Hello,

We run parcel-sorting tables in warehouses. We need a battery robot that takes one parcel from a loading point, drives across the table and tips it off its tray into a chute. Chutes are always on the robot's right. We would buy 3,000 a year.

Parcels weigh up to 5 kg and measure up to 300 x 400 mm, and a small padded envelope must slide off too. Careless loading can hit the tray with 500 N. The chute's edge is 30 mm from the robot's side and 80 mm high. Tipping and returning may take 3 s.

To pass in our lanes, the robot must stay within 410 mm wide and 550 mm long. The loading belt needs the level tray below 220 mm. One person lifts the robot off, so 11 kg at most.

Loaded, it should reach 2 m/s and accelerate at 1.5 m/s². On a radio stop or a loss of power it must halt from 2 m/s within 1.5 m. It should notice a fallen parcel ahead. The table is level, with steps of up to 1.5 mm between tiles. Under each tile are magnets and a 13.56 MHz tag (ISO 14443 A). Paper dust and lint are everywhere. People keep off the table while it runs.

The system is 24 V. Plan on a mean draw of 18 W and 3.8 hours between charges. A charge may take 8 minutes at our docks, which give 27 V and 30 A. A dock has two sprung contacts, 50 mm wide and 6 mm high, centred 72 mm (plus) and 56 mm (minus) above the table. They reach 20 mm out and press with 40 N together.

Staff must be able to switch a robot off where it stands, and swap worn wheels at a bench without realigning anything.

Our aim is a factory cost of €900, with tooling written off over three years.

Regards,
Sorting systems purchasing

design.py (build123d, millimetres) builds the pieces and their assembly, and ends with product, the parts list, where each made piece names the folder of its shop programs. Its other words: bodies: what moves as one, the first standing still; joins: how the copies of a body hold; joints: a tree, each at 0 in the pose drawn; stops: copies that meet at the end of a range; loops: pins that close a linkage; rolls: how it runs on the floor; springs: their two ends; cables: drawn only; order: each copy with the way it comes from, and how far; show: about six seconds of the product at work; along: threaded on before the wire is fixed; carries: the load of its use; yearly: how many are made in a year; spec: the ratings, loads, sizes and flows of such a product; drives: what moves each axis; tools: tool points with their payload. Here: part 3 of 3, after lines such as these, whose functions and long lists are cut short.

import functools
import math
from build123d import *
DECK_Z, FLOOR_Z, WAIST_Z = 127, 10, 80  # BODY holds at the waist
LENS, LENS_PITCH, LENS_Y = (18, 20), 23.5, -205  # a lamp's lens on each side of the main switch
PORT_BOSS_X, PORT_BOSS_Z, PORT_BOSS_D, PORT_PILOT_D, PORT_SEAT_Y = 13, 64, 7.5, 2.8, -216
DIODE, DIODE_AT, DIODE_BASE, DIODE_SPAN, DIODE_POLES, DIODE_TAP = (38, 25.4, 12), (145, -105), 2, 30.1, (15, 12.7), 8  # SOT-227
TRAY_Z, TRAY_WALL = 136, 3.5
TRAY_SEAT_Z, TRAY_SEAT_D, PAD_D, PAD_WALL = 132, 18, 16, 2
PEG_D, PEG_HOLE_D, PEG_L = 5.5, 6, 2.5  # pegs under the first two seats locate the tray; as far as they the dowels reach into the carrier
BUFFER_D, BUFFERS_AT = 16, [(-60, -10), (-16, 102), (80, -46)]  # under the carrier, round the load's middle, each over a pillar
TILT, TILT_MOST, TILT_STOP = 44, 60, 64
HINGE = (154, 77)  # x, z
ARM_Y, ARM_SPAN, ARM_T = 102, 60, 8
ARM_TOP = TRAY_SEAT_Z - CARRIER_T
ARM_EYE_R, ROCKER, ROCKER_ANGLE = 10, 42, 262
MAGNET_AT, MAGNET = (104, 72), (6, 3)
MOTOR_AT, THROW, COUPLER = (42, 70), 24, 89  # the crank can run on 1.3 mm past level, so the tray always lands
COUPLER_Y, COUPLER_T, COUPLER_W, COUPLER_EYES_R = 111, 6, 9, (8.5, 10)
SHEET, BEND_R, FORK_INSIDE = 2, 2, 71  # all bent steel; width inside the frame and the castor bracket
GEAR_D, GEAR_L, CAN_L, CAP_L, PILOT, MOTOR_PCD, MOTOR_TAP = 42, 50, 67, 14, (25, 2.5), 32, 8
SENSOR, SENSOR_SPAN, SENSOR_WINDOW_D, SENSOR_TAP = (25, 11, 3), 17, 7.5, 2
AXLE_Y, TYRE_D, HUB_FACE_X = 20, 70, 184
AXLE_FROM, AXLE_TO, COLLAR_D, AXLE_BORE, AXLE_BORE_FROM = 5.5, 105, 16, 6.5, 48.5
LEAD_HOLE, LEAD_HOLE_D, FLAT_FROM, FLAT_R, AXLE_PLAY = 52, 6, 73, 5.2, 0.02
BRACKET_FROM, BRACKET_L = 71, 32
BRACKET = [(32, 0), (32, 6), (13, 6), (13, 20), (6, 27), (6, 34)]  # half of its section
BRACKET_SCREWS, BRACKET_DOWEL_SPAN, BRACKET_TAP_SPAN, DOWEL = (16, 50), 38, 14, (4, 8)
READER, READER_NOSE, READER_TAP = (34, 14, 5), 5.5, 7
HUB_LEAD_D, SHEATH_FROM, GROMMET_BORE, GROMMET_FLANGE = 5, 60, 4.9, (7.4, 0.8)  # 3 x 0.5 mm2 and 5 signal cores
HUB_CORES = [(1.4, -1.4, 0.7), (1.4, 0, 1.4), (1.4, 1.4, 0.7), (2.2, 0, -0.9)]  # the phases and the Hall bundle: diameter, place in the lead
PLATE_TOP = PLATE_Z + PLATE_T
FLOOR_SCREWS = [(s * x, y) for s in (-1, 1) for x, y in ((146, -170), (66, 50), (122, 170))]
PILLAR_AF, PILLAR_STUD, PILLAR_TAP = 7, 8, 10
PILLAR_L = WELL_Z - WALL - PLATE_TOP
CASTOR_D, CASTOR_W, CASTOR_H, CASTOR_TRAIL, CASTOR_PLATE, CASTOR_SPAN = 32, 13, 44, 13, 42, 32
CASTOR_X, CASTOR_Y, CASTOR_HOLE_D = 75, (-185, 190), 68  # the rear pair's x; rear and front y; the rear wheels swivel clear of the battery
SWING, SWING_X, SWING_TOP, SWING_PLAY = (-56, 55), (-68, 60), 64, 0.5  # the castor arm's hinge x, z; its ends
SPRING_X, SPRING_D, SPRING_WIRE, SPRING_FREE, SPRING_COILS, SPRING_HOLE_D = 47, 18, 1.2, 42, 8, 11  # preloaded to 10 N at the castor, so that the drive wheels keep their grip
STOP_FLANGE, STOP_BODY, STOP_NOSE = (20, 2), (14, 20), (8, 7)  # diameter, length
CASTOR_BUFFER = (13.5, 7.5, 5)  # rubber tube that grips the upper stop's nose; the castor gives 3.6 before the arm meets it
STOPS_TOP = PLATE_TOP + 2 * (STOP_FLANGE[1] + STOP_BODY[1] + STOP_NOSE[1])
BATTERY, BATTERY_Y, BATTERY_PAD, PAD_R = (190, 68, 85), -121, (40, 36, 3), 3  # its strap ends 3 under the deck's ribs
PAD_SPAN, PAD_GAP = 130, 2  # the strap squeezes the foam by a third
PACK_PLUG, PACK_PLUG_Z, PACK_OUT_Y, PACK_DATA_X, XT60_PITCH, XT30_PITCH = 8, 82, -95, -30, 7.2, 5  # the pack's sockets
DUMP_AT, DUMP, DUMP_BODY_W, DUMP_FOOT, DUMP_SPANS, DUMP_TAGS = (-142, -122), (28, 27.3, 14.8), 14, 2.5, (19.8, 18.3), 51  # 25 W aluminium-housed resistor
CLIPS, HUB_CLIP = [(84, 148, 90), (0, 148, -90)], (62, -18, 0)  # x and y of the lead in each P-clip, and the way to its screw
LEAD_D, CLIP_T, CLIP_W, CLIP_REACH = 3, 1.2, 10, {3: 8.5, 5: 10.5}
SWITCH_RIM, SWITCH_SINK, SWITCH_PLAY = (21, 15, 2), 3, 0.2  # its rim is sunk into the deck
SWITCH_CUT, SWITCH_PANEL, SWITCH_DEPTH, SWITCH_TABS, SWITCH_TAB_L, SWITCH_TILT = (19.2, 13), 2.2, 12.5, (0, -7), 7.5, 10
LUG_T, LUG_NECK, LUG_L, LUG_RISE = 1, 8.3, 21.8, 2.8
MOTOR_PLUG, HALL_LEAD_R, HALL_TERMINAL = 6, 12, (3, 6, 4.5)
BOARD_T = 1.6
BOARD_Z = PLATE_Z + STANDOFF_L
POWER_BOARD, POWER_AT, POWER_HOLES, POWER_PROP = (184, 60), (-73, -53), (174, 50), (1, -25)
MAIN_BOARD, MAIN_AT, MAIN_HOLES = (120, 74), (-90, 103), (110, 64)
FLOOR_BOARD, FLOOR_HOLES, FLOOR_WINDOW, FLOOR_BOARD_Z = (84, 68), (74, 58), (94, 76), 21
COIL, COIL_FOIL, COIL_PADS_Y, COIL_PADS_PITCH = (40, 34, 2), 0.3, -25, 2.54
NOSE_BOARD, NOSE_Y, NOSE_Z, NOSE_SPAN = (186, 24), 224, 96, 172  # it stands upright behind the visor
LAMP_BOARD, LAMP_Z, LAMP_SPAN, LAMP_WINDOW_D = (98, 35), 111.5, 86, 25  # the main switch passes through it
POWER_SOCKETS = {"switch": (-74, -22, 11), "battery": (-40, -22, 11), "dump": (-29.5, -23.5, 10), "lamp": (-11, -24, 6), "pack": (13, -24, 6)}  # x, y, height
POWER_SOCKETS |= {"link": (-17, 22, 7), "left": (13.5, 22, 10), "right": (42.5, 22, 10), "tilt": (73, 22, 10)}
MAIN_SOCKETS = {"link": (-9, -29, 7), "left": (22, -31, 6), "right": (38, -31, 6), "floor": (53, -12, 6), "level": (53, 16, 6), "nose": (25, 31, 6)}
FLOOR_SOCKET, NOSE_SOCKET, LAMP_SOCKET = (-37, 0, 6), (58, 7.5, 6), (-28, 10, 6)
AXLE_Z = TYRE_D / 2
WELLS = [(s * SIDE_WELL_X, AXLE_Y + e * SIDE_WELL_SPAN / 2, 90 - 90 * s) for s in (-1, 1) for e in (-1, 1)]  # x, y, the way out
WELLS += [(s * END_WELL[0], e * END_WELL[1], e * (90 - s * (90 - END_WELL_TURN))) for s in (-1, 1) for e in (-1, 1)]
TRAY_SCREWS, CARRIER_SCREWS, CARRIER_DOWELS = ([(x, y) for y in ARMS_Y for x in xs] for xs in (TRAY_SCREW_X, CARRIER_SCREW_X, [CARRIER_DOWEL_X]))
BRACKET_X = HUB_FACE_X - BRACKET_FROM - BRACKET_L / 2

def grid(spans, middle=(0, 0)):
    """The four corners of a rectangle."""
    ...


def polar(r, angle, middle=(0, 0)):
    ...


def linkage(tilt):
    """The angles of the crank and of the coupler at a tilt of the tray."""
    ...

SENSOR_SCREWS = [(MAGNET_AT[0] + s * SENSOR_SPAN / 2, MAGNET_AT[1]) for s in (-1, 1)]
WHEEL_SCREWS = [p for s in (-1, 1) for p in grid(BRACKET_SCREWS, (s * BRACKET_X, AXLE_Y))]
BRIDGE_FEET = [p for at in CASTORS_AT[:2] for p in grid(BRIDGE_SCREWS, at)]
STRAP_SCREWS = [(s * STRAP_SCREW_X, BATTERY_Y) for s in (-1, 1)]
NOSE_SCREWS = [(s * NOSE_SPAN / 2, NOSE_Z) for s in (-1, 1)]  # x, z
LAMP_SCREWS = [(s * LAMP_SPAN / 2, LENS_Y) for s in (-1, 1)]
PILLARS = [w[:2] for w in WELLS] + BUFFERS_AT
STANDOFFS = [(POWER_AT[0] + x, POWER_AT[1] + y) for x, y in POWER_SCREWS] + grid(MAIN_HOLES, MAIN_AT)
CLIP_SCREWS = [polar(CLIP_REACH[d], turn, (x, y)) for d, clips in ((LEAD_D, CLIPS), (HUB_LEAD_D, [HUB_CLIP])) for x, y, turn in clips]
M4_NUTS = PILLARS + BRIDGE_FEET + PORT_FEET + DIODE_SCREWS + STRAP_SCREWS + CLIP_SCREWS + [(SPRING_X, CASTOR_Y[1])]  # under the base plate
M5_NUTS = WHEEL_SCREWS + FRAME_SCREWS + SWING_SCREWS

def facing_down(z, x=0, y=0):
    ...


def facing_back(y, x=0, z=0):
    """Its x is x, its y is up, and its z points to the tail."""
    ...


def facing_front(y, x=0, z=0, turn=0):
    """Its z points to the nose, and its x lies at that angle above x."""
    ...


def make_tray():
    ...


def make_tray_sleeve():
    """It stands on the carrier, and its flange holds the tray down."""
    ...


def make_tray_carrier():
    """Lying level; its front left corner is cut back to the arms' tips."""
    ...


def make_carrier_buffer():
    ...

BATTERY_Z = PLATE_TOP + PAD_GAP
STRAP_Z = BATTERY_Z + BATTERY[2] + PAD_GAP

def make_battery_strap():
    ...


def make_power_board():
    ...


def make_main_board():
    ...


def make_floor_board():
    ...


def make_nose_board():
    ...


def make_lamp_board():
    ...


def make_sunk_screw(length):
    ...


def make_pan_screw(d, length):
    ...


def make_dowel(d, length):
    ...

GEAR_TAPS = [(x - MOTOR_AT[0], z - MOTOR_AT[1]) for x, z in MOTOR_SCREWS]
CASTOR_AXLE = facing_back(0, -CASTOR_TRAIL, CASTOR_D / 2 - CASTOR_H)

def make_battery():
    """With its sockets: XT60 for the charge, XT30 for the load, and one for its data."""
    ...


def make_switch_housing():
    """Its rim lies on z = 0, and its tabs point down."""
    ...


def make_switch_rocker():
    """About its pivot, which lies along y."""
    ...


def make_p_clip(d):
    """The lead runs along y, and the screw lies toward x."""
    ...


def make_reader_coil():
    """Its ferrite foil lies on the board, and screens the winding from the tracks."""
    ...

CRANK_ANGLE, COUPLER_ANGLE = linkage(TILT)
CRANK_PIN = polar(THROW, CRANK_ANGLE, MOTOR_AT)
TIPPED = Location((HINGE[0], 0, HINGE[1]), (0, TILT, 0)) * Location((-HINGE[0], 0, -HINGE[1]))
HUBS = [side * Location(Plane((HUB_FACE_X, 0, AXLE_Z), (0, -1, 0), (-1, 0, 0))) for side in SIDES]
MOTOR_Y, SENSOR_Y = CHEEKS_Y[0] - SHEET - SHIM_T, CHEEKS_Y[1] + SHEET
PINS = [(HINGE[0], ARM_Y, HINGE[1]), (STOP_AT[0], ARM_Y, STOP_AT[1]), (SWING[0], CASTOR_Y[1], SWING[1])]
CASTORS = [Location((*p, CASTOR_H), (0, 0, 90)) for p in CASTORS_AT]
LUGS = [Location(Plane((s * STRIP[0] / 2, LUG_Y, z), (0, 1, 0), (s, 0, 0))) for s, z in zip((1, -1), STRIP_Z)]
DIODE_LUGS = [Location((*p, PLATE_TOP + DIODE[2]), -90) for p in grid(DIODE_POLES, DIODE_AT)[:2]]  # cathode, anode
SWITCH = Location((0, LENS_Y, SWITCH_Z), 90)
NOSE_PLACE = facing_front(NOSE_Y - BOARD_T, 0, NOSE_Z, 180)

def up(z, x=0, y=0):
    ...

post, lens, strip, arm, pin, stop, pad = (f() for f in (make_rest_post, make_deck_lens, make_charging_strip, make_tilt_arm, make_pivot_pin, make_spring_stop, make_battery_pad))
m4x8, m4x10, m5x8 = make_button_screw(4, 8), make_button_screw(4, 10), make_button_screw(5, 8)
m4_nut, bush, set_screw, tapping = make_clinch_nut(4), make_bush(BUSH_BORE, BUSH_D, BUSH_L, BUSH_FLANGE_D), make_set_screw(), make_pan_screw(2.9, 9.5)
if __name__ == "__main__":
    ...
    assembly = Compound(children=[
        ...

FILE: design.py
        *[facing_front(SENSOR_Y + SENSOR[2], *p) * make_pan_screw(SENSOR_TAP, 5) for p in SENSOR_SCREWS],  # Sensor screw
        *[TIPPED * facing_down(ARM_TOP + PEG_L, *p) * make_dowel(*DOWEL) for p in CARRIER_DOWELS],  # Carrier dowel
        TIPPED * up(ARM_TOP) * make_tray_carrier(),  # Tray carrier-1
        *[TIPPED * up(TRAY_SEAT_Z, *p) * make_sunk_screw(10) for p in CARRIER_SCREWS],  # Carrier screw
        *[TIPPED * up(DECK_Z, *p) * make_carrier_buffer() for p in BUFFERS_AT],  # Carrier buffer
        TIPPED * make_tray(),  # Tray-1
        *[TIPPED * up(TRAY_SEAT_Z, *p) * make_tray_sleeve() for p in TRAY_SCREWS],  # Tray sleeve
        *[TIPPED * up(TRAY_Z, *p) * make_sunk_screw(14) for p in TRAY_SCREWS],  # Tray screw
        up(BATTERY_Z, 0, BATTERY_Y) * make_battery(),  # Battery-1
        *[up(z, s * PAD_SPAN / 2, BATTERY_Y) * pad for z in (PLATE_TOP, STRAP_Z - BATTERY_PAD[2]) for s in (-1, 1)],  # Battery pad
        up(0, 0, BATTERY_Y) * make_battery_strap(),  # Battery strap-1
        *[up(PLATE_TOP + SHEET, *p) * m4x8 for p in STRAP_SCREWS],  # Strap screw
        SWITCH * make_switch_housing(),  # Main switch-1
        SWITCH * Location((0, 0, SWITCH_RIM[2] / 2), (0, -SWITCH_TILT, 0)) * make_switch_rocker(),  # Main switch rocker-1
        up(BOARD_Z, *POWER_AT) * make_power_board(),  # Power board-1
        up(BOARD_Z, *MAIN_AT) * make_main_board(),  # Main board-1
        *[up(BOARD_Z + BOARD_T, *p) * make_pan_screw(3, 6) for p in STANDOFFS],  # Board screw
        up(FLOOR_BOARD_Z, 0, AXLE_Y) * make_floor_board(),  # Floor board-1
        facing_down(FLOOR_BOARD_Z, 0, AXLE_Y) * make_reader_coil(),  # Reader coil-1
        *[up(FLOOR_BOARD_Z + BOARD_T, *p) * tapping for p in grid(FLOOR_HOLES, (0, AXLE_Y))],  # Floor board screw
        NOSE_PLACE * make_nose_board(),  # Nose board-1
        *[facing_back(NOSE_Y - BOARD_T, *p) * tapping for p in NOSE_SCREWS],  # Nose board screw
        up(LAMP_Z, 0, LENS_Y) * make_lamp_board(),  # Lamp board-1
        *[facing_down(LAMP_Z, *p) * tapping for p in LAMP_SCREWS],  # Lamp board screw
        *[Location((x, y, PLATE_TOP), turn) * make_p_clip(LEAD_D) for x, y, turn in CLIPS],  # P-clip
        Location((*HUB_CLIP[:2], PLATE_TOP), HUB_CLIP[2]) * make_p_clip(HUB_LEAD_D),  # Hub lead clip-1
        *[up(PLATE_TOP + 2 * CLIP_T, *p) * m4x8 for p in CLIP_SCREWS],  # Clip screw
    ])


# ---- The product ----


def copies(name, *numbers):
    """Name-1 to Name-n, or those whose numbers are listed."""
    return [f"{name}-{k}" for k in (range(1, numbers[0] + 1) if len(numbers) == 1 else numbers)]


def joined(first, second, how):
    """Each of the first to the second, or to its fellow among the second."""
    return [[a, second if isinstance(second, str) else second[k * len(second) // len(first)], how] for k, a in enumerate(first)]


def put(what, way=(0, 0, 1), travel=130):
    return {"put": [what] if isinstance(what, str) else what, "from": [round(v, 4) for v in way], "travel": travel}

def first(*what):
    return {"put": list(what)}


def made(name, material, finish, **more):
    return {name: {"folder": name.lower().replace(" ", "_"), "material": material, "finish": finish, **more}}


def bought(name, material, finish, grams, **more):
    return {"bought": name, "material": material, "finish": finish, "grams": grams, **more}


def thread(d, pitch, start, end, male=False):
    return {"male": male, "d": d, "pitch": pitch, "from": [round(v, 3) for v in start], "to": [round(v, 3) for v in end]}


def lead(d, colour, *corners, radius=3.2):
    """A lead on the chassis, by the corners of its way; each is rounded to so many diameters."""
    points = [Vector(p) for p in corners]
    ways = [(b - a).normalized() for a, b in zip(points, points[1:])]
    through = [(points[0], ways[0])]
    for corner, before, after in zip(points[1:], ways, ways[1:]):
        back = radius * d * math.tan(math.radians(before.get_angle(after) / 2))
        through += [(corner - before * back, before), (corner + after * back, after)]
    through.append((points[-1], ways[-1]))
    return {"d": d, "finish": f"{colour} rubber", "through": [["chassis", [round(v, 2) for v in p], [round(v, 3) for v in way]] for p, way in through]}


def plugged(socket, middle, z, dx=0, foot=BOARD_Z + BOARD_T):
    """A lead's last two corners: over a socket at the height z, and in it."""
    x, y = middle[0] + socket[0] + dx, middle[1] + socket[1]
    return (x, y, z), (x, y, foot + socket[2])


def to_power(name, z, dx=0):
    return plugged(POWER_SOCKETS[name], POWER_AT, z, dx)


def to_main(name, z):
    return plugged(MAIN_SOCKETS[name], MAIN_AT, z)


def in_axle(hub, across=0, aside=0):
    """Where a hub motor's lead, which lies on the far wall of the axle's bore, leaves its sheath."""
    return (hub * up(SHEATH_FROM, (HUB_LEAD_D - AXLE_BORE) / 2 + 0.1 + aside, across)).position


def hub_cores(hub):
    """From the Hall board through the grommet into the sheath. Their contacts go into the plug once the lead is through the axle."""
    cores = []
    for d, across, aside in HUB_CORES:
        end = in_axle(hub, across, aside)
        start = (hub * up(LEAD_HOLE + aside, HALL_LEAD_R, across)).position
        cores.append(lead(d, "black", start, (start.X, end.Y, end.Z), end, radius=3))
    return cores


def cables():
    clipped, hub_clipped = (PLATE_TOP + CLIP_T + d / 2 for d in (LEAD_D, HUB_LEAD_D))
    (left, right), clip_x, (cathode, anode) = map(in_axle, HUBS), HUB_CLIP[0], ((lug * up(LUG_RISE, LUG_NECK + 7)).position for lug in DIODE_LUGS)
    reader_x, reader_z = BRACKET_X + BRACKET_L / 2 + READER_NOSE - READER[0], PLATE_TOP + BRACKET[-1][1] + READER[2] / 2
    pack_rear, pack_left, pack_front = BATTERY_Y - BATTERY[1] / 2 - PACK_PLUG, -BATTERY[0] / 2 - PACK_PLUG, BATTERY_Y + BATTERY[1] / 2 + PACK_PLUG
    motor_y = MOTOR_Y - GEAR_L - CAN_L - CAP_L / 2
    lamp, nose = (LAMP_SOCKET[0], LENS_Y + LAMP_SOCKET[1]), (NOSE_PLACE * up(-NOSE_SOCKET[2], *NOSE_SOCKET[:2])).position
    level_y, level_x = SENSOR_Y + SENSOR[2] / 2, MAGNET_AT[0]
    (plus, minus), pole = ((lug * up(LUG_RISE, LUG_NECK + 7)).position for lug in LUGS), XT60_PITCH / 2
    leads = hub_cores(HUBS[0]) + hub_cores(HUBS[1]) + [
        lead(4.6, "red", plus, (plus.X, -189, plus.Z), (anode.X, -189, plus.Z), (anode.X, -150, anode.Z), anode),
        lead(4.6, "red", cathode, (cathode.X, -145, cathode.Z), (cathode.X, -180, PORT_BOSS_Z), (pole, -180, PORT_BOSS_Z), (pole, pack_rear, PORT_BOSS_Z)),
        lead(4.6, "black", minus, (minus.X, -195, minus.Z), (-pole, pack_rear - 9, PORT_BOSS_Z), (-pole, pack_rear, PORT_BOSS_Z)),
    ]
    for s, colour in ((1, "red"), (-1, "black")):
        z, way = PACK_PLUG_Z - s * XT30_PITCH / 2, to_power("battery", 64 - 3 * s, -s * XT30_PITCH / 2)
        leads.append(lead(2.6, colour, (pack_left, PACK_OUT_Y, z), (way[0][0] - 2, PACK_OUT_Y, z), *way))
    for tab, dx in zip(SWITCH_TABS, (2, -2)):  # with slack to lift the upper shell
        start = (SWITCH * up(-SWITCH_DEPTH - SWITCH_TAB_L, tab)).position
        leads.append(lead(2.6, "red", start, (0, start.Y, 88), (-90, start.Y, 88), (-156 + dx, -176 + dx, 44), (-156 + dx, -130, 66), *to_power("switch", 66, dx)))
    for s, via in ((1, (-108, -90, 56)), (-1, (-104, -104, 50))):
        tag = (DUMP_AT[0], DUMP_AT[1] + s * (DUMP_TAGS / 2 - 2))
        leads.append(lead(2.2, "white", (*tag, PLATE_TOP + DUMP[2] / 2 + 1.5), (*tag, via[2]), via, *to_power("dump", via[2], -1.5 * s)))
    for x in (-COIL_PADS_PITCH / 2, COIL_PADS_PITCH / 2):
        z, y = FLOOR_BOARD_Z - COIL[2] * 0.75, AXLE_Y + COIL_PADS_Y
        leads.append(lead(0.4, "red", (x, AXLE_Y - COIL[0] / 2, z), (x, y, z), (x, y, FLOOR_BOARD_Z)))
    return leads + [
        lead(LEAD_D, "grey", (PACK_DATA_X, pack_front, PACK_PLUG_Z), (PACK_DATA_X, pack_front + 14, PACK_PLUG_Z), *to_power("pack", 66)),
        lead(HUB_LEAD_D, "black", left, (-54, left.Y, AXLE_Z), (-47, -8, 58), *to_power("left", 58), radius=3),
        lead(HUB_LEAD_D, "black", right, (clip_x, right.Y, AXLE_Z), (clip_x, -8, hub_clipped), (clip_x, -44, hub_clipped), (24, -44, 40), (-6, -46, 58), *to_power("right", 58), radius=3),
        lead(4, "black", (MOTOR_AT[0] - GEAR_D / 2 - MOTOR_PLUG, motor_y, MOTOR_AT[1]), (0, motor_y, MOTOR_AT[1]), *to_power("tilt", MOTOR_AT[1])),
        lead(7.5, "grey", *to_power("link", 84)[::-1], *to_main("link", 84)),
        lead(LEAD_D, "grey", (-reader_x, AXLE_Y, reader_z), (-68, AXLE_Y, reader_z), *to_main("left", reader_z)),
        lead(LEAD_D, "grey", (reader_x, AXLE_Y, reader_z), (70, AXLE_Y, reader_z), (70, AXLE_Y, 95), (-44, AXLE_Y, 95), *to_main("right", 80)),
        lead(5, "grey", *plugged(FLOOR_SOCKET, (0, AXLE_Y), 60, foot=FLOOR_BOARD_Z + BOARD_T)[::-1], *to_main("floor", 60)),
        lead(LEAD_D, "grey", (level_x, level_y + 0.2, MAGNET_AT[1] - SENSOR[1] / 2), (level_x, level_y + 0.2, 52), (level_x, CLIPS[0][1], clipped), (-14, CLIPS[0][1], clipped), (-26, 142, 56), *to_main("level", 56)),
        lead(4, "grey", nose, (nose.X, 196, nose.Z), (-150, 170, 100), (-150, 120, 100), *to_main("nose", 78)),
        lead(4, "grey", (*lamp, LAMP_Z - LAMP_SOCKET[2]), (*lamp, 88), (-116, -184, 62), (-116, -166, 104), (-112, -77, 104), *to_power("lamp", 104)),
    ]


def hub_steps(k):
    """The building of the left (1) or the right (2) wheel unit."""
    inward, pair, four = (3 - 2 * k, 0, 0), (2 * k - 1, 2 * k), range(4 * k - 3, 4 * k + 1)
    outward = (-inward[0], 0, 0)
    bearing = lambda n: [f"Bearing outer ring-{n}", f"Bearing inner ring-{n}"]
    return [
        {"group": f"stator {k}", "steps": [first(f"Axle-{k}"), put(f"Lead grommet-{k}", (0, 3 - 2 * k, 0), 10), put([f"Hub motor stator-{k}", f"Hub motor windings-{k}", f"Hub motor Hall board-{k}"], outward, 60)]},
        {"group": f"cap {k}", "steps": [first(f"Hub cap-{k}"), put(bearing(pair[1]), outward, 20), put(f"Encoder ring-{k}", inward, 20)]},
        {"group": f"bracket {k}", "steps": [first(f"Wheel bracket-{k}"), put(copies("Bracket dowel", *pair), travel=40)]},  # pressed flush, on the bench
        {"group": f"wheel {k}", "steps": [
            first(f"Wheel hub-{k}"), {"put": [f"Tyre-{k}"], "in_place": "poured"},
            put(bearing(pair[0]), inward, 70), put(f"Hub motor rotor-{k}", inward, 60),
            put(f"@stator {k}", inward, 70), put(f"@cap {k}", inward, 60), put(copies("Cap screw", *four), inward, 30), put(f"Axle spacer-{k}", inward, 50),
            put(f"@bracket {k}", inward, 40), put(copies("Axle set screw", *pair), (0, 3 - 2 * k, 0), 30), put(f"Encoder reader-{k}", travel=20),
            put(f"Wheel guard-{k}", travel=60), put(copies("Reader screw", *pair), travel=20)]},
        put(f"@wheel {k}", travel=0) | {"path": [[0, 0, 2.2], [4 * inward[0], 0, 0], [0, 0, 130]]},  # lowered inside the skirt, slid out under the arch and set on its dowels
    ]


def castor(k):
    return [f"Castor {part}-{k}" for part in ("plate", "fork", "wheel")]


def castor_steps(k):
    four = range(4 * k - 3, 4 * k + 1)
    return [put(copies("Castor nut", *four), travel=40), put(castor(k), DOWNWARD, 60), put(copies("Castor screw", *four), DOWNWARD, 60)]


def rear_castor_steps(k):
    return [{"group": f"rear castor {k}", "steps": [first(f"Rear bridge-{k}"), *castor_steps(k)]}, put(f"@rear castor {k}")]


def wheel_body(k):
    return [f"{name}-{k}" for name in ("Wheel hub", "Tyre", "Hub cap", "Hub motor rotor", "Encoder ring")] + copies("Bearing outer ring", 2 * k - 1, 2 * k) + copies("Cap screw", *range(4 * k - 3, 4 * k + 1))


def hinge(name, on, moves, at, axis, **more):
    return {"name": name, "type": "hinge", "on": on, "moves": moves, "at": [round(v, 3) for v in at], "axis": list(axis), **more}


DOWNWARD, FORWARD, BACKWARD = (0, 0, -1), (0, 1, 0), (0, -1, 0)
TRAY_UP = (math.sin(math.radians(TILT)), 0, math.cos(math.radians(TILT)))
SET_SCREW_WAY = (-math.sin(math.radians(CRANK_ANGLE)), 0, math.cos(math.radians(CRANK_ANGLE)))
TIE_NOW = polar(ROCKER, ROCKER_ANGLE - TILT, HINGE)
CRANK_RANGE = [round(linkage(tilt)[0] - CRANK_ANGLE, 2) for tilt in (0, TILT_MOST)]
SWING_RANGE = round(math.degrees(math.asin((2 * STOP_NOSE[1] - SHEET - CASTOR_BUFFER[2]) / (SPRING_X + CASTOR_BUFFER[0] / 2 - SWING[0]))), 2)
CASTOR_ON = {"rear left": "chassis", "rear right": "chassis", "front": "castor arm"}
HUB_MOTOR = "frameless outer-rotor brushless motor 48 x 26, bore 14, 24 V, 682 rpm, 0.6 N m at 2.2 A, Hall sensors"
GEAR_MOTOR_NAME = "planetary gear motor 42 mm, 24 V, 60 rpm, 5 N m at 2.8 A, encoder"
ENCODER = "magnetic encoder ring and reader 41, bore 32, 2048 steps, 5 V"
CASTOR_NAME = "swivel castor, top plate 42 x 42, 32 x 13 polyurethane, 20 kg"
SWITCH_NAME = "snap-in rocker switch KCD1, 1-pole, 24 V DC 10 A"
BUSH = bought("flanged plain bush 8 x 10 x 7.5, flange 15, plastic", "filled pa6 with solid lubricant", "dark grey plastic", 0.45)
YELLOW, DARK_RED, ALUMINIUM, STEEL = "#f7b500 plastic", "#4a1208 plastic", "aluminium 6061-T6", "steel DC01"
STANDARD = {
    "ISO7380 M4x8": ["Bridge screw", "Castor screw", "Port bracket screw", "Diode screw", "Strap screw", "Clip screw"],
    "ISO7380 M4x10": ["Shell screw", "Floor screw", "Lug screw", "Motor screw"], "ISO7380 M4x12": ["Bush plate screw"], "ISO7380 M5x8": ["Frame screw"], "ISO7380 M6x16": ["Tie screw"],
    "ISO10642 M4x10": ["Carrier screw"], "ISO10642 M4x14": ["Tray screw"], "CLINCH M3": ["Plate nut M3"],
    "ISO4762 M3x10": ["Cap screw", "Resistor screw"], "ISO4762 M3x12": ["Reader screw"], "ISO4762 M5x12": ["Bracket screw"], "ISO4762 M4x65": ["Spring bolt"],
    "ISO7045 M2x5": ["Sensor screw"], "ISO7045 M3x6": ["Board screw"], "ISO4026 M5x8": ["Axle set screw", "Crank set screw"],
    "TAPPING 2.9x9.5": ["Post screw", "Lamp board screw", "Floor board screw", "Nose board screw"], "TAPPING 3.5x9.5": ["Port screw"],
    "ISO10511 M4": ["Lug nut"], "ISO7089 M4": ["Keeper washer"], "CLINCH M4": ["Plate nut M4", "Floor nut", "Castor nut", "Bush plate nut"], "CLINCH M5": ["Plate nut M5"], "STANDOFF M3x10": ["Standoff"],
    "ISO2338 4x8": ["Bracket dowel", "Carrier dowel"], "ISO2338 8x35": ["Crank pin"], "ISO2338 8x60": ["Crank journal"], "DIN6799 6": ["E-clip"],
    "BEARING 6001": ["Bearing outer ring", "Bearing inner ring"], "MAGNET 6x3": ["Level magnet"],
}

product = {
    "name": "Tilt-tray sorting robot",
    "yearly": 3000,
    "pieces": {
        **made("Upper shell", "ABS", YELLOW), **made("Lower shell", "ABS", "black plastic"), **made("Tray", "ABS", YELLOW),
        **made("Visor", "PC", "#16130f plastic"), **made("Deck lens", "PC", DARK_RED), **made("Rest post", "rubber NBR", "black rubber"),
        **made("Port housing", "PA6-GF30 V0", "black plastic"), **made("Charging strip", "copper", "nickel"), **made("Port bracket", STEEL, "zinc steel"),
        **made("Light baffle", "rubber NBR", "black rubber"), **made("Wheel guard", "ABS", "black plastic"),
        **made("Base plate", "aluminium 5052-H32", "aluminium"), **made("Tray carrier", "aluminium 5052-H32", "#f7b500 paint"),
        **made("Tray sleeve", ALUMINIUM, "aluminium"), **made("Carrier buffer", "silicone", "clear"), **made("Castor buffer", "rubber NBR", "black rubber"),
        **made("Wheel hub", ALUMINIUM, "aluminium"), **made("Tyre", "TPU", "black rubber"), **made("Hub cap", ALUMINIUM, "aluminium"),
        **made("Axle", "steel C45", "blackened steel"), **made("Axle spacer", ALUMINIUM, "aluminium"), **made("Wheel bracket", "aluminium 6063-T6", "aluminium"),
        **made("Tilt frame", STEEL, "zinc steel"), **made("Tilt arm", ALUMINIUM, "aluminium"), **made("Crank", ALUMINIUM, "aluminium"),
        **made("Coupler", ALUMINIUM, "aluminium"), **made("Tie rod", "alloy steel 42CrMo4", "blackened steel"), **made("Pivot pin", "stainless steel 303", "stainless steel"),
        **made("Bush plate", ALUMINIUM, "aluminium"), **made("Motor shim", "aluminium 5052-H32", "aluminium"),
        **made("Rear bridge", STEEL, "zinc steel"), **made("Castor arm", STEEL, "zinc steel"), **made("Castor bracket", STEEL, "zinc steel"),
        **made("Spring stop", ALUMINIUM, "aluminium"), **made("Castor spring", "spring steel", "steel"),
        **made("Battery strap", STEEL, "zinc steel"), **made("Battery pad", "foam", "black foam"),
        **{name: piece for board in ("Power", "Main", "Floor", "Nose", "Lamp") for name, piece in made(f"{board} board", "FR4", "green").items()},
        **{name: {"bought": size} for size, names in STANDARD.items() for name in names},
        "Hub motor stator": bought(HUB_MOTOR, "laminated silicon steel", "steel", 148),
        "Hub motor windings": bought(HUB_MOTOR, "copper, potted", "copper", 85),
        "Hub motor Hall board": bought(HUB_MOTOR, "glass-epoxy board", "green", 3),
        "Hub motor rotor": bought(HUB_MOTOR, "steel ring with neodymium magnets", "nickel", 92),
        "Encoder ring": bought(ENCODER, "steel with a magnetic rim", "black", 14),
        "Encoder reader": bought(ENCODER, "pbt", "black plastic", 5),
        "Tilt gearbox": bought(GEAR_MOTOR_NAME, "steel and zinc", "steel", 350, threads=[thread(4, 0.7, (*p, 0), (*p, -MOTOR_TAP)) for p in GEAR_TAPS]),
        "Tilt motor": bought(GEAR_MOTOR_NAME, "zinc steel", "grey zinc steel", 352),
        "Tilt motor shaft": bought(GEAR_MOTOR_NAME, "steel C45", "steel", 11.8),
        "Castor plate": bought(CASTOR_NAME, "zinc steel", "zinc steel", 28),
        "Castor fork": bought(CASTOR_NAME, "zinc steel", "zinc steel", 24),
        "Castor wheel": bought(CASTOR_NAME, "polyurethane", "dark grey rubber", 12),
        "Crank bush": BUSH, "Coupler bush": BUSH, "Hinge bush": BUSH,
        "Tie bush": BUSH | {"bought": "flanged plain bush 12 x 14 x 7, flange 20, plastic", "grams": 0.65},
        "Battery": bought("lithium titanate battery pack 24 V 3.6 Ah, 40 A charge, with 50 A fuse, protection board and thermistor", "cells in a pvc sleeve", "blue plastic", 1860),
        "Main switch": bought(SWITCH_NAME, "pa66", DARK_RED, 3),
        "Main switch rocker": bought(SWITCH_NAME, "pa66", DARK_RED, 1),
        "Dump resistor": bought("aluminium-housed wirewound resistor 8.2 ohm 25 W", "aluminium", "aluminium", 14),
        "Level sensor": bought("Hall switch in a flange housing 25 x 11 x 3, 5 V", "pbt", "black plastic", 2),
        "Reader coil": bought("RFID coil on ferrite foil 40 x 34 x 2, 13.56 MHz, 1.2 uH", "copper", "copper", 3),
        "Ring lug": bought("crimp ring terminal M4, yellow, 4-6 mm2", "copper, tinned", "tin", 1.7),
        "Charge diode": bought("Schottky diode module SOT-227, 2 x 60 A 60 V, insulated base", "epoxy on a copper base", "black plastic", 30,
                               threads=[thread(4, 0.7, (*p, DIODE[2]), (*p, DIODE[2] - DIODE_TAP)) for p in grid(DIODE_POLES)]),
        "Bush plate washer": bought("heavy washer DIN 7349 M4, 4.3 x 12 x 1.6", "zinc steel", "zinc steel", 1.2),
        "Lead grommet": bought("push-in sleeve grommet for a 6 mm hole, silicone", "silicone", "black rubber", 0.08),
        "Hub lead clip": bought("nylon P-clip 5 mm, 10 wide, M4, black", "pa6", "black plastic", 0.6, flexible=True),
        "P-clip": bought("nylon P-clip 3 mm, 10 wide, M4, black", "pa6", "black plastic", 0.45, flexible=True),
        "Pillar": bought("male-female hexagon standoff M4 x 85 + 8, 7 across flats, aluminium", "aluminium", "aluminium", 9.7,
                         threads=[thread(4, 0.7, (0, 0, -1), (0, 0, -PILLAR_STUD), True), thread(4, 0.7, (0, 0, PILLAR_L), (0, 0, PILLAR_L - PILLAR_TAP))]),
    },
    "bodies": {
        "chassis": ["Base plate-1"],
        "left wheel": wheel_body(1),
        "right wheel": wheel_body(2),
        "tray": ["Tray-1", "Tray carrier-1", "Tie rod-1", "Level magnet-1", *copies("Tilt arm", 2), *copies("Hinge bush", 2), *copies("Tie screw", 2),
                 *copies("Carrier dowel", 2), *copies("Carrier screw", 4), *copies("Carrier buffer", 3), *copies("Tray sleeve", 4), *copies("Tray screw", 4)],
        "crank": ["Crank-1", "Tilt motor shaft-1", "Crank pin-1", "Crank journal-1", *copies("Crank set screw", 4)],
        "coupler": ["Coupler-1", "Coupler bush-1", "Tie bush-1"],
        "castor arm": ["Castor arm-1", "Castor plate-3", *copies("Castor screw", 9, 10, 11, 12), *copies("Castor nut", 9, 10, 11, 12)],
        **{f"{name} {body}": [f"Castor {part}-{k}"] for k, name in enumerate(CASTOR_ON, 1) for body, part in (("fork", "fork"), ("castor", "wheel"))},
        "rocker": ["Main switch rocker-1"],
    },
    "joins": [
        *joined(["Visor-1", *copies("Deck lens", 2)], "Upper shell-1", "glue"),
        *joined(copies("Plate nut M3", 2) + copies("Plate nut M4", len(M4_NUTS)) + copies("Plate nut M5", len(M5_NUTS)), "Base plate-1", "press"),
        *joined(copies("Floor nut", len(FLOOR_SCREWS)) + copies("Standoff", len(STANDOFFS)), "Base plate-1", "press"),
        *joined(copies("Castor nut", 12), ["Rear bridge-1", "Rear bridge-2", "Castor arm-1"], "press"),
        *joined(copies("Bush plate nut", 2), "Tilt frame-1", "press"),
        *joined(copies("Tyre", 2), copies("Wheel hub", 2), "overmould"),
        *joined(copies("Hub motor rotor", 2), copies("Wheel hub", 2), "glue"),
        *joined(copies("Hub motor stator", 2), copies("Axle", 2), "glue"),
        *joined(copies("Lead grommet", 2), copies("Axle", 2), "press"),
        *joined(copies("Encoder ring", 2), copies("Hub cap", 2), "glue"),
        *joined(copies("Bearing outer ring", 4), ["Wheel hub-1", "Hub cap-1", "Wheel hub-2", "Hub cap-2"], "press"),  # with retaining compound too, for a hot hub
        *joined(copies("Bracket dowel", 4), copies("Wheel bracket", 2), "press"),
        *joined(["Coupler bush-1", "Tie bush-1"], "Coupler-1", "press"),
        *joined(copies("Hinge bush", 2), copies("Tilt arm", 2), "press"),
        *joined(copies("Carrier dowel", 2), copies("Tilt arm", 2), "press"),
        *joined(copies("Carrier buffer", 3), "Tray carrier-1", "glue"),
        *joined(copies("E-clip", 6), copies("Pivot pin", 3), "snap"),
        ["Crank bush-1", "Bush plate-1", "press"], ["Level magnet-1", "Tilt arm-2", "glue"],
        *joined(copies("Battery pad", 4), ["Base plate-1", "Battery strap-1"], "glue"),
        ["Main switch-1", "Upper shell-1", "snap"], ["Castor buffer-1", "Spring stop-2", "press"], ["Reader coil-1", "Floor board-1", "glue"],
    ],
    "joints": [
        hinge("left wheel", "chassis", "left wheel", HUBS[0].position, (-1, 0, 0)),
        hinge("right wheel", "chassis", "right wheel", HUBS[1].position, (-1, 0, 0)),
        hinge("tilt", "chassis", "tray", PINS[0], FORWARD, range=[-TILT, TILT_MOST - TILT]),
        hinge("crank", "chassis", "crank", (MOTOR_AT[0], ARM_Y, MOTOR_AT[1]), BACKWARD, range=CRANK_RANGE),
        hinge("crank pin", "crank", "coupler", (CRANK_PIN[0], COUPLER_Y, CRANK_PIN[1]), BACKWARD),
        hinge("castor arm", "chassis", "castor arm", PINS[2], BACKWARD, range=[0, SWING_RANGE]),
        *[hinge(f"{name} swivel", on, f"{name} fork", place.position, (0, 0, 1)) for (name, on), place in zip(CASTOR_ON.items(), CASTORS)],
        *[hinge(f"{name} castor", f"{name} fork", f"{name} castor", (place * CASTOR_AXLE).position, (-1, 0, 0)) for name, place in zip(CASTOR_ON, CASTORS)],
        hinge("main switch", "chassis", "rocker", (SWITCH * up(SWITCH_RIM[2] / 2)).position, (-1, 0, 0), range=[0, 2 * SWITCH_TILT], holds_by=["Main switch-1", "Main switch rocker-1"]),
    ],
    "loops": [{"between": ["coupler", "tray"], "at": [round(TIE_NOW[0], 3), COUPLER_Y, round(TIE_NOW[1], 3)], "axis": list(FORWARD)}],
    "stops": [
        {"joint": "tilt", "at": -TILT, "between": ["Tray-1", "Rest post-1"]},
        {"joint": "tilt", "at": -TILT, "between": ["Carrier buffer-1", "Upper shell-1"]},
        {"joint": "castor arm", "at": 0, "between": ["Castor arm-1", "Spring stop-1"]},
        {"joint": "castor arm", "at": SWING_RANGE, "between": ["Castor arm-1", "Castor buffer-1"]},
    ],
    "springs": [{"copy": "Castor spring-1", "from": ["castor arm", [SPRING_X, CASTOR_Y[1], CASTOR_H + SHEET]], "to": ["chassis", [SPRING_X, CASTOR_Y[1], STOPS_TOP - STOP_FLANGE[1]]]}],
    "drives": [
        *[{"joint": f"{side} wheel", "by": [f"Hub motor stator-{k}", f"Hub motor rotor-{k}"], "rated": 0.6, "peak": 1.3, "speed": 682 * 6} for k, side in ((1, "left"), (2, "right"))],
        {"joint": "crank", "by": ["Tilt gearbox-1", "Tilt motor shaft-1"], "rated": 5, "peak": 9, "speed": 60 * 6},  # peak: at the controller's 5 A limit; speed: without load
    ],
    "tools": [{"on": "Tray-1", "at": [round(v, 1) for v in (TIPPED * up(TRAY_Z)).position], "payload_kg": 5}],
    "carries": [{"on": ["Tray-1"], "newtons": 50}],
    "rolls": {"along": list(FORWARD), "wheels": [["left wheel", "Tyre-1"], ["right wheel", "Tyre-2"], *[[f"{name} castor", f"Castor wheel-{k}"] for k, name in enumerate(CASTOR_ON, 1)]]},
    # Charge, 27 V 30 A for six minutes: port strips, 6 mm2 leads, the pack's XT60. The diode in the plus lead keeps the strips dead off the dock; the base plate takes its 18 W.
    # Battery rail, 24 V 10 A: the pack's XT30, two 1.5 mm2 leads, the fuse on the power board, and two 1.5 mm2 leads to the main switch in the deck and back.
    # Control rail, 24 V 0.4 A: from the battery rail through 2.2 ohm into 47 uF, so that it can't ring at switch-on. It feeds the relay's coil and both regulators.
    # Drive rail, 24 V 10 A: behind a soft-start transistor, a pair of blocking diodes and a 16 A stop relay in series; the main board reads the rail, and so tests transistor and relay at each start.
    #   The diodes keep the motors from feeding the control rail. What they give back in braking, a chopper puts into the dump resistor from 29 V on: 3.5 A, two 0.75 mm2 leads.
    #   A stop by radio, a timeout, a bridge's fault, the watchdog, the main switch or a loss of power drops the relay. Its break contact then lays 1 ohm across the rail,
    #   which brakes the wheels through the bridges' body diodes with no supply: 15.5 kg at 2.5 m/s stop in about 1.3 m.
    #   Left and right hub motor, 2.2 A and 5 A peak: a three-phase bridge each, sine-commutated, with amplified shunts in two phases;
    #   the 0.5 mm2 phases and the filtered Hall lines share a 5 mm lead through the axle.
    #   Tilt motor, 2.8 A and 5 A peak: two legs of the third bridge, with an amplified shunt; its encoder shares the lead. It works only while the wheels stand.
    #   Closing, it is held to 0.6 A, about 70 N at the tray, and opens again if it stalls.
    # Gate rail, 12 V 0.1 A: regulated from the control rail, on the power board only.
    # Logic rail, 5 V 1 A from the power board's converter, and 3.3 V 0.5 A from the main board's regulator:
    #   the 40-way link carries it and all drive signals; the pack's data lead and the lamp board plug into the power board;
    #   the wheel encoders, level sensor, floor board and nose board plug into the main board.
    #   The floor board reads a tile's 13.56 MHz tag (ISO 14443 A) in 4 ms; at 2.5 m/s the tag is under the coil for 14.
    # The leads' keyed plugs aren't drawn: each lead ends at its socket's mouth
    "cables": cables(),
    # Machine and set screws carry a nylon locking patch; the stock sizes named are plain
    "order": [
        first("Base plate-1"),
        put(copies("Plate nut M3", 2) + copies("Plate nut M4", len(M4_NUTS)) + copies("Plate nut M5", len(M5_NUTS)) + copies("Standoff", len(STANDOFFS)), DOWNWARD, 20),
        put(copies("Floor nut", len(FLOOR_SCREWS)), travel=20),
        put(copies("Pillar", len(PILLARS)), travel=30),
        {"group": "port", "steps": [
            first("Port housing-1"), put(copies("Charging strip", 2), BACKWARD, 40),
            *[step for k, s, under in ((1, 1, "Ring lug-1"), (2, -1, "Ring lug-2"), (3, -1, "Keeper washer-1"), (4, 1, "Keeper washer-2"))
              for step in (put(under, (s, 0, 0), 20), put(f"Lug screw-{k}", (s, 0, 0), 20), put(f"Lug nut-{k}", FORWARD, 0) | {"path": [[-s * 8, 0, 0], [0, 30, 0]]})]]},
        *rear_castor_steps(1), *rear_castor_steps(2), put(copies("Bridge screw", len(BRIDGE_FEET))),
        put("Port bracket-1"), put(copies("Port bracket screw", 2)), put("@port", BACKWARD, 40), put(copies("Port screw", 2), FORWARD, 40),
        put("Charge diode-1"), put(copies("Diode screw", 2)), put(copies("Ring lug", 3, 4)), put(copies("Diode screw", 3, 4)),
        put("Dump resistor-1"), put(copies("Resistor screw", 2)),
        put("Castor bracket-1"), put(copies("Frame screw", 5, 6)), put("Spring stop-1"),
        {"group": "front castor", "steps": [first("Castor arm-1"), *castor_steps(3)]},
        put("@front castor"), put("Pivot pin-3", FORWARD, 90), put(copies("E-clip", 5, 6), travel=20),
        {"group": "upper stop", "steps": [first("Spring stop-2"), put("Castor buffer-1", DOWNWARD, 20)]},
        put("Castor spring-1"), put("@upper stop"), put("Spring bolt-1"),
        {"group": "links", "steps": [
            first("Coupler-1"), put(["Coupler bush-1", "Tie bush-1"], BACKWARD, 20), put("Tie rod-1", FORWARD, 70),
            {"group": "near arm", "steps": [first("Tilt arm-1"), put("Hinge bush-1", BACKWARD, 20), put("Carrier dowel-1", TRAY_UP, 20)]}, put("@near arm", BACKWARD, 30),
            {"group": "far arm", "steps": [first("Tilt arm-2"), put(["Hinge bush-2", "Level magnet-1"], FORWARD, 20), put("Carrier dowel-2", TRAY_UP, 20)]}, put("@far arm", FORWARD, 30),
            put("Tie screw-1", BACKWARD, 30), put("Tie screw-2", FORWARD, 30)]},  # class 10.9, to 12 N m, with the arms' bars on a flat and a pin through both bushes
        {"group": "gear motor", "steps": [first("Tilt gearbox-1", "Tilt motor-1", "Tilt motor shaft-1"), put("Motor shim-1", FORWARD, 30)]},
        {"group": "bush plate", "steps": [first("Bush plate-1"), put("Crank bush-1", FORWARD, 20)]},
        {"group": "tilt drive", "steps": [
            first("Tilt frame-1"), put(copies("Bush plate nut", 2), BACKWARD, 0) | {"path": [[0, -10, 0], [0, 0, 40]]}, put("Crank-1"), put("@gear motor", BACKWARD, 40), put(copies("Motor screw", 4), FORWARD, 90),
            put("Crank journal-1", FORWARD, 70), put(copies("Crank set screw", 3), SET_SCREW_WAY, 30),
            put("@bush plate", FORWARD, 20), put(copies("Bush plate washer", 2), FORWARD, 20), put(copies("Bush plate screw", 2), FORWARD, 20),
            put("@links"), put(copies("Pivot pin", 2), FORWARD, 90), put(copies("E-clip", 4), travel=30), put("Crank pin-1", FORWARD, 50), put("Crank set screw-4", SET_SCREW_WAY, 30),
            put("Level sensor-1", FORWARD, 20), put(copies("Sensor screw", 2), FORWARD, 20)]},
        put(["Power board-1", "Main board-1"]), put(copies("Board screw", len(STANDOFFS))),
        put("@tilt drive"), put(copies("Frame screw", 4), travel=250),
        put(copies("Battery pad", 2)), put("Battery-1"),
        {"group": "strap", "steps": [first("Battery strap-1"), put(copies("Battery pad", 3, 4), DOWNWARD, 90)]},
        put("@strap"), put(copies("Strap screw", 2)),
        {"group": "floor board", "steps": [first("Floor board-1"), put("Reader coil-1", DOWNWARD, 10)]},
        {"group": "skirt", "steps": [
            first("Lower shell-1"), put("@floor board", travel=90), put(copies("Floor board screw", 4), travel=90)]},
        put("@skirt", DOWNWARD, 100), put(copies("Floor screw", len(FLOOR_SCREWS)), DOWNWARD, 30),
        *hub_steps(1), *hub_steps(2),
        put(copies("Bracket screw", len(WHEEL_SCREWS))),
        put(copies("P-clip", len(CLIPS))), put("Hub lead clip-1", travel=0) | {"path": [[0, 0, 3], [8, 0, 0], [0, 0, 130]]}, put(copies("Clip screw", len(CLIP_SCREWS))),  # each round its lead
        {"group": "visor", "steps": [first("Visor-1"), put("Light baffle-1", BACKWARD, 30), put("Nose board-1", BACKWARD, 30), put(copies("Nose board screw", 2), BACKWARD, 30)]},
        {"group": "hood", "steps": [
            first("Upper shell-1"), put("@visor", BACKWARD, 0) | {"path": [[0, -40, 0], [0, 0, -70]]}, put(copies("Deck lens", 2), DOWNWARD, 90),
            put(["Main switch-1", "Main switch rocker-1"], travel=40), put("Lamp board-1", DOWNWARD, 90), put(copies("Lamp board screw", 2), DOWNWARD, 90), put(copies("Rest post", 4), travel=20), put(copies("Post screw", 8), travel=20)]},
        put("@hood", travel=220), put(copies("Shell screw", len(WELLS)), travel=40),
        {"group": "carrier", "steps": [first("Tray carrier-1"), put(copies("Carrier buffer", 3), [-v for v in TRAY_UP], 20)]},
        put("@carrier", TRAY_UP, 40), put(copies("Carrier screw", 4), TRAY_UP, 30),
        put("Tray-1", TRAY_UP, 60), put(copies("Tray sleeve", 4), TRAY_UP, 30), put(copies("Tray screw", 4), TRAY_UP, 30),
    ],
    "show": [
        {"move": {"crank": CRANK_RANGE[0]}, "seconds": 1.2},
        {"move": {"roll": 600}, "seconds": 2},
        {"move": {"crank": CRANK_RANGE[1]}, "seconds": 1},
        {"move": {"crank": CRANK_RANGE[0]}, "seconds": 1},
        {"move": {"roll": 0}, "seconds": 1.5},
    ],
    "spec": {"grams": 10500, "volts": 24, "watts": 18, "run_hours": 3.8},
}
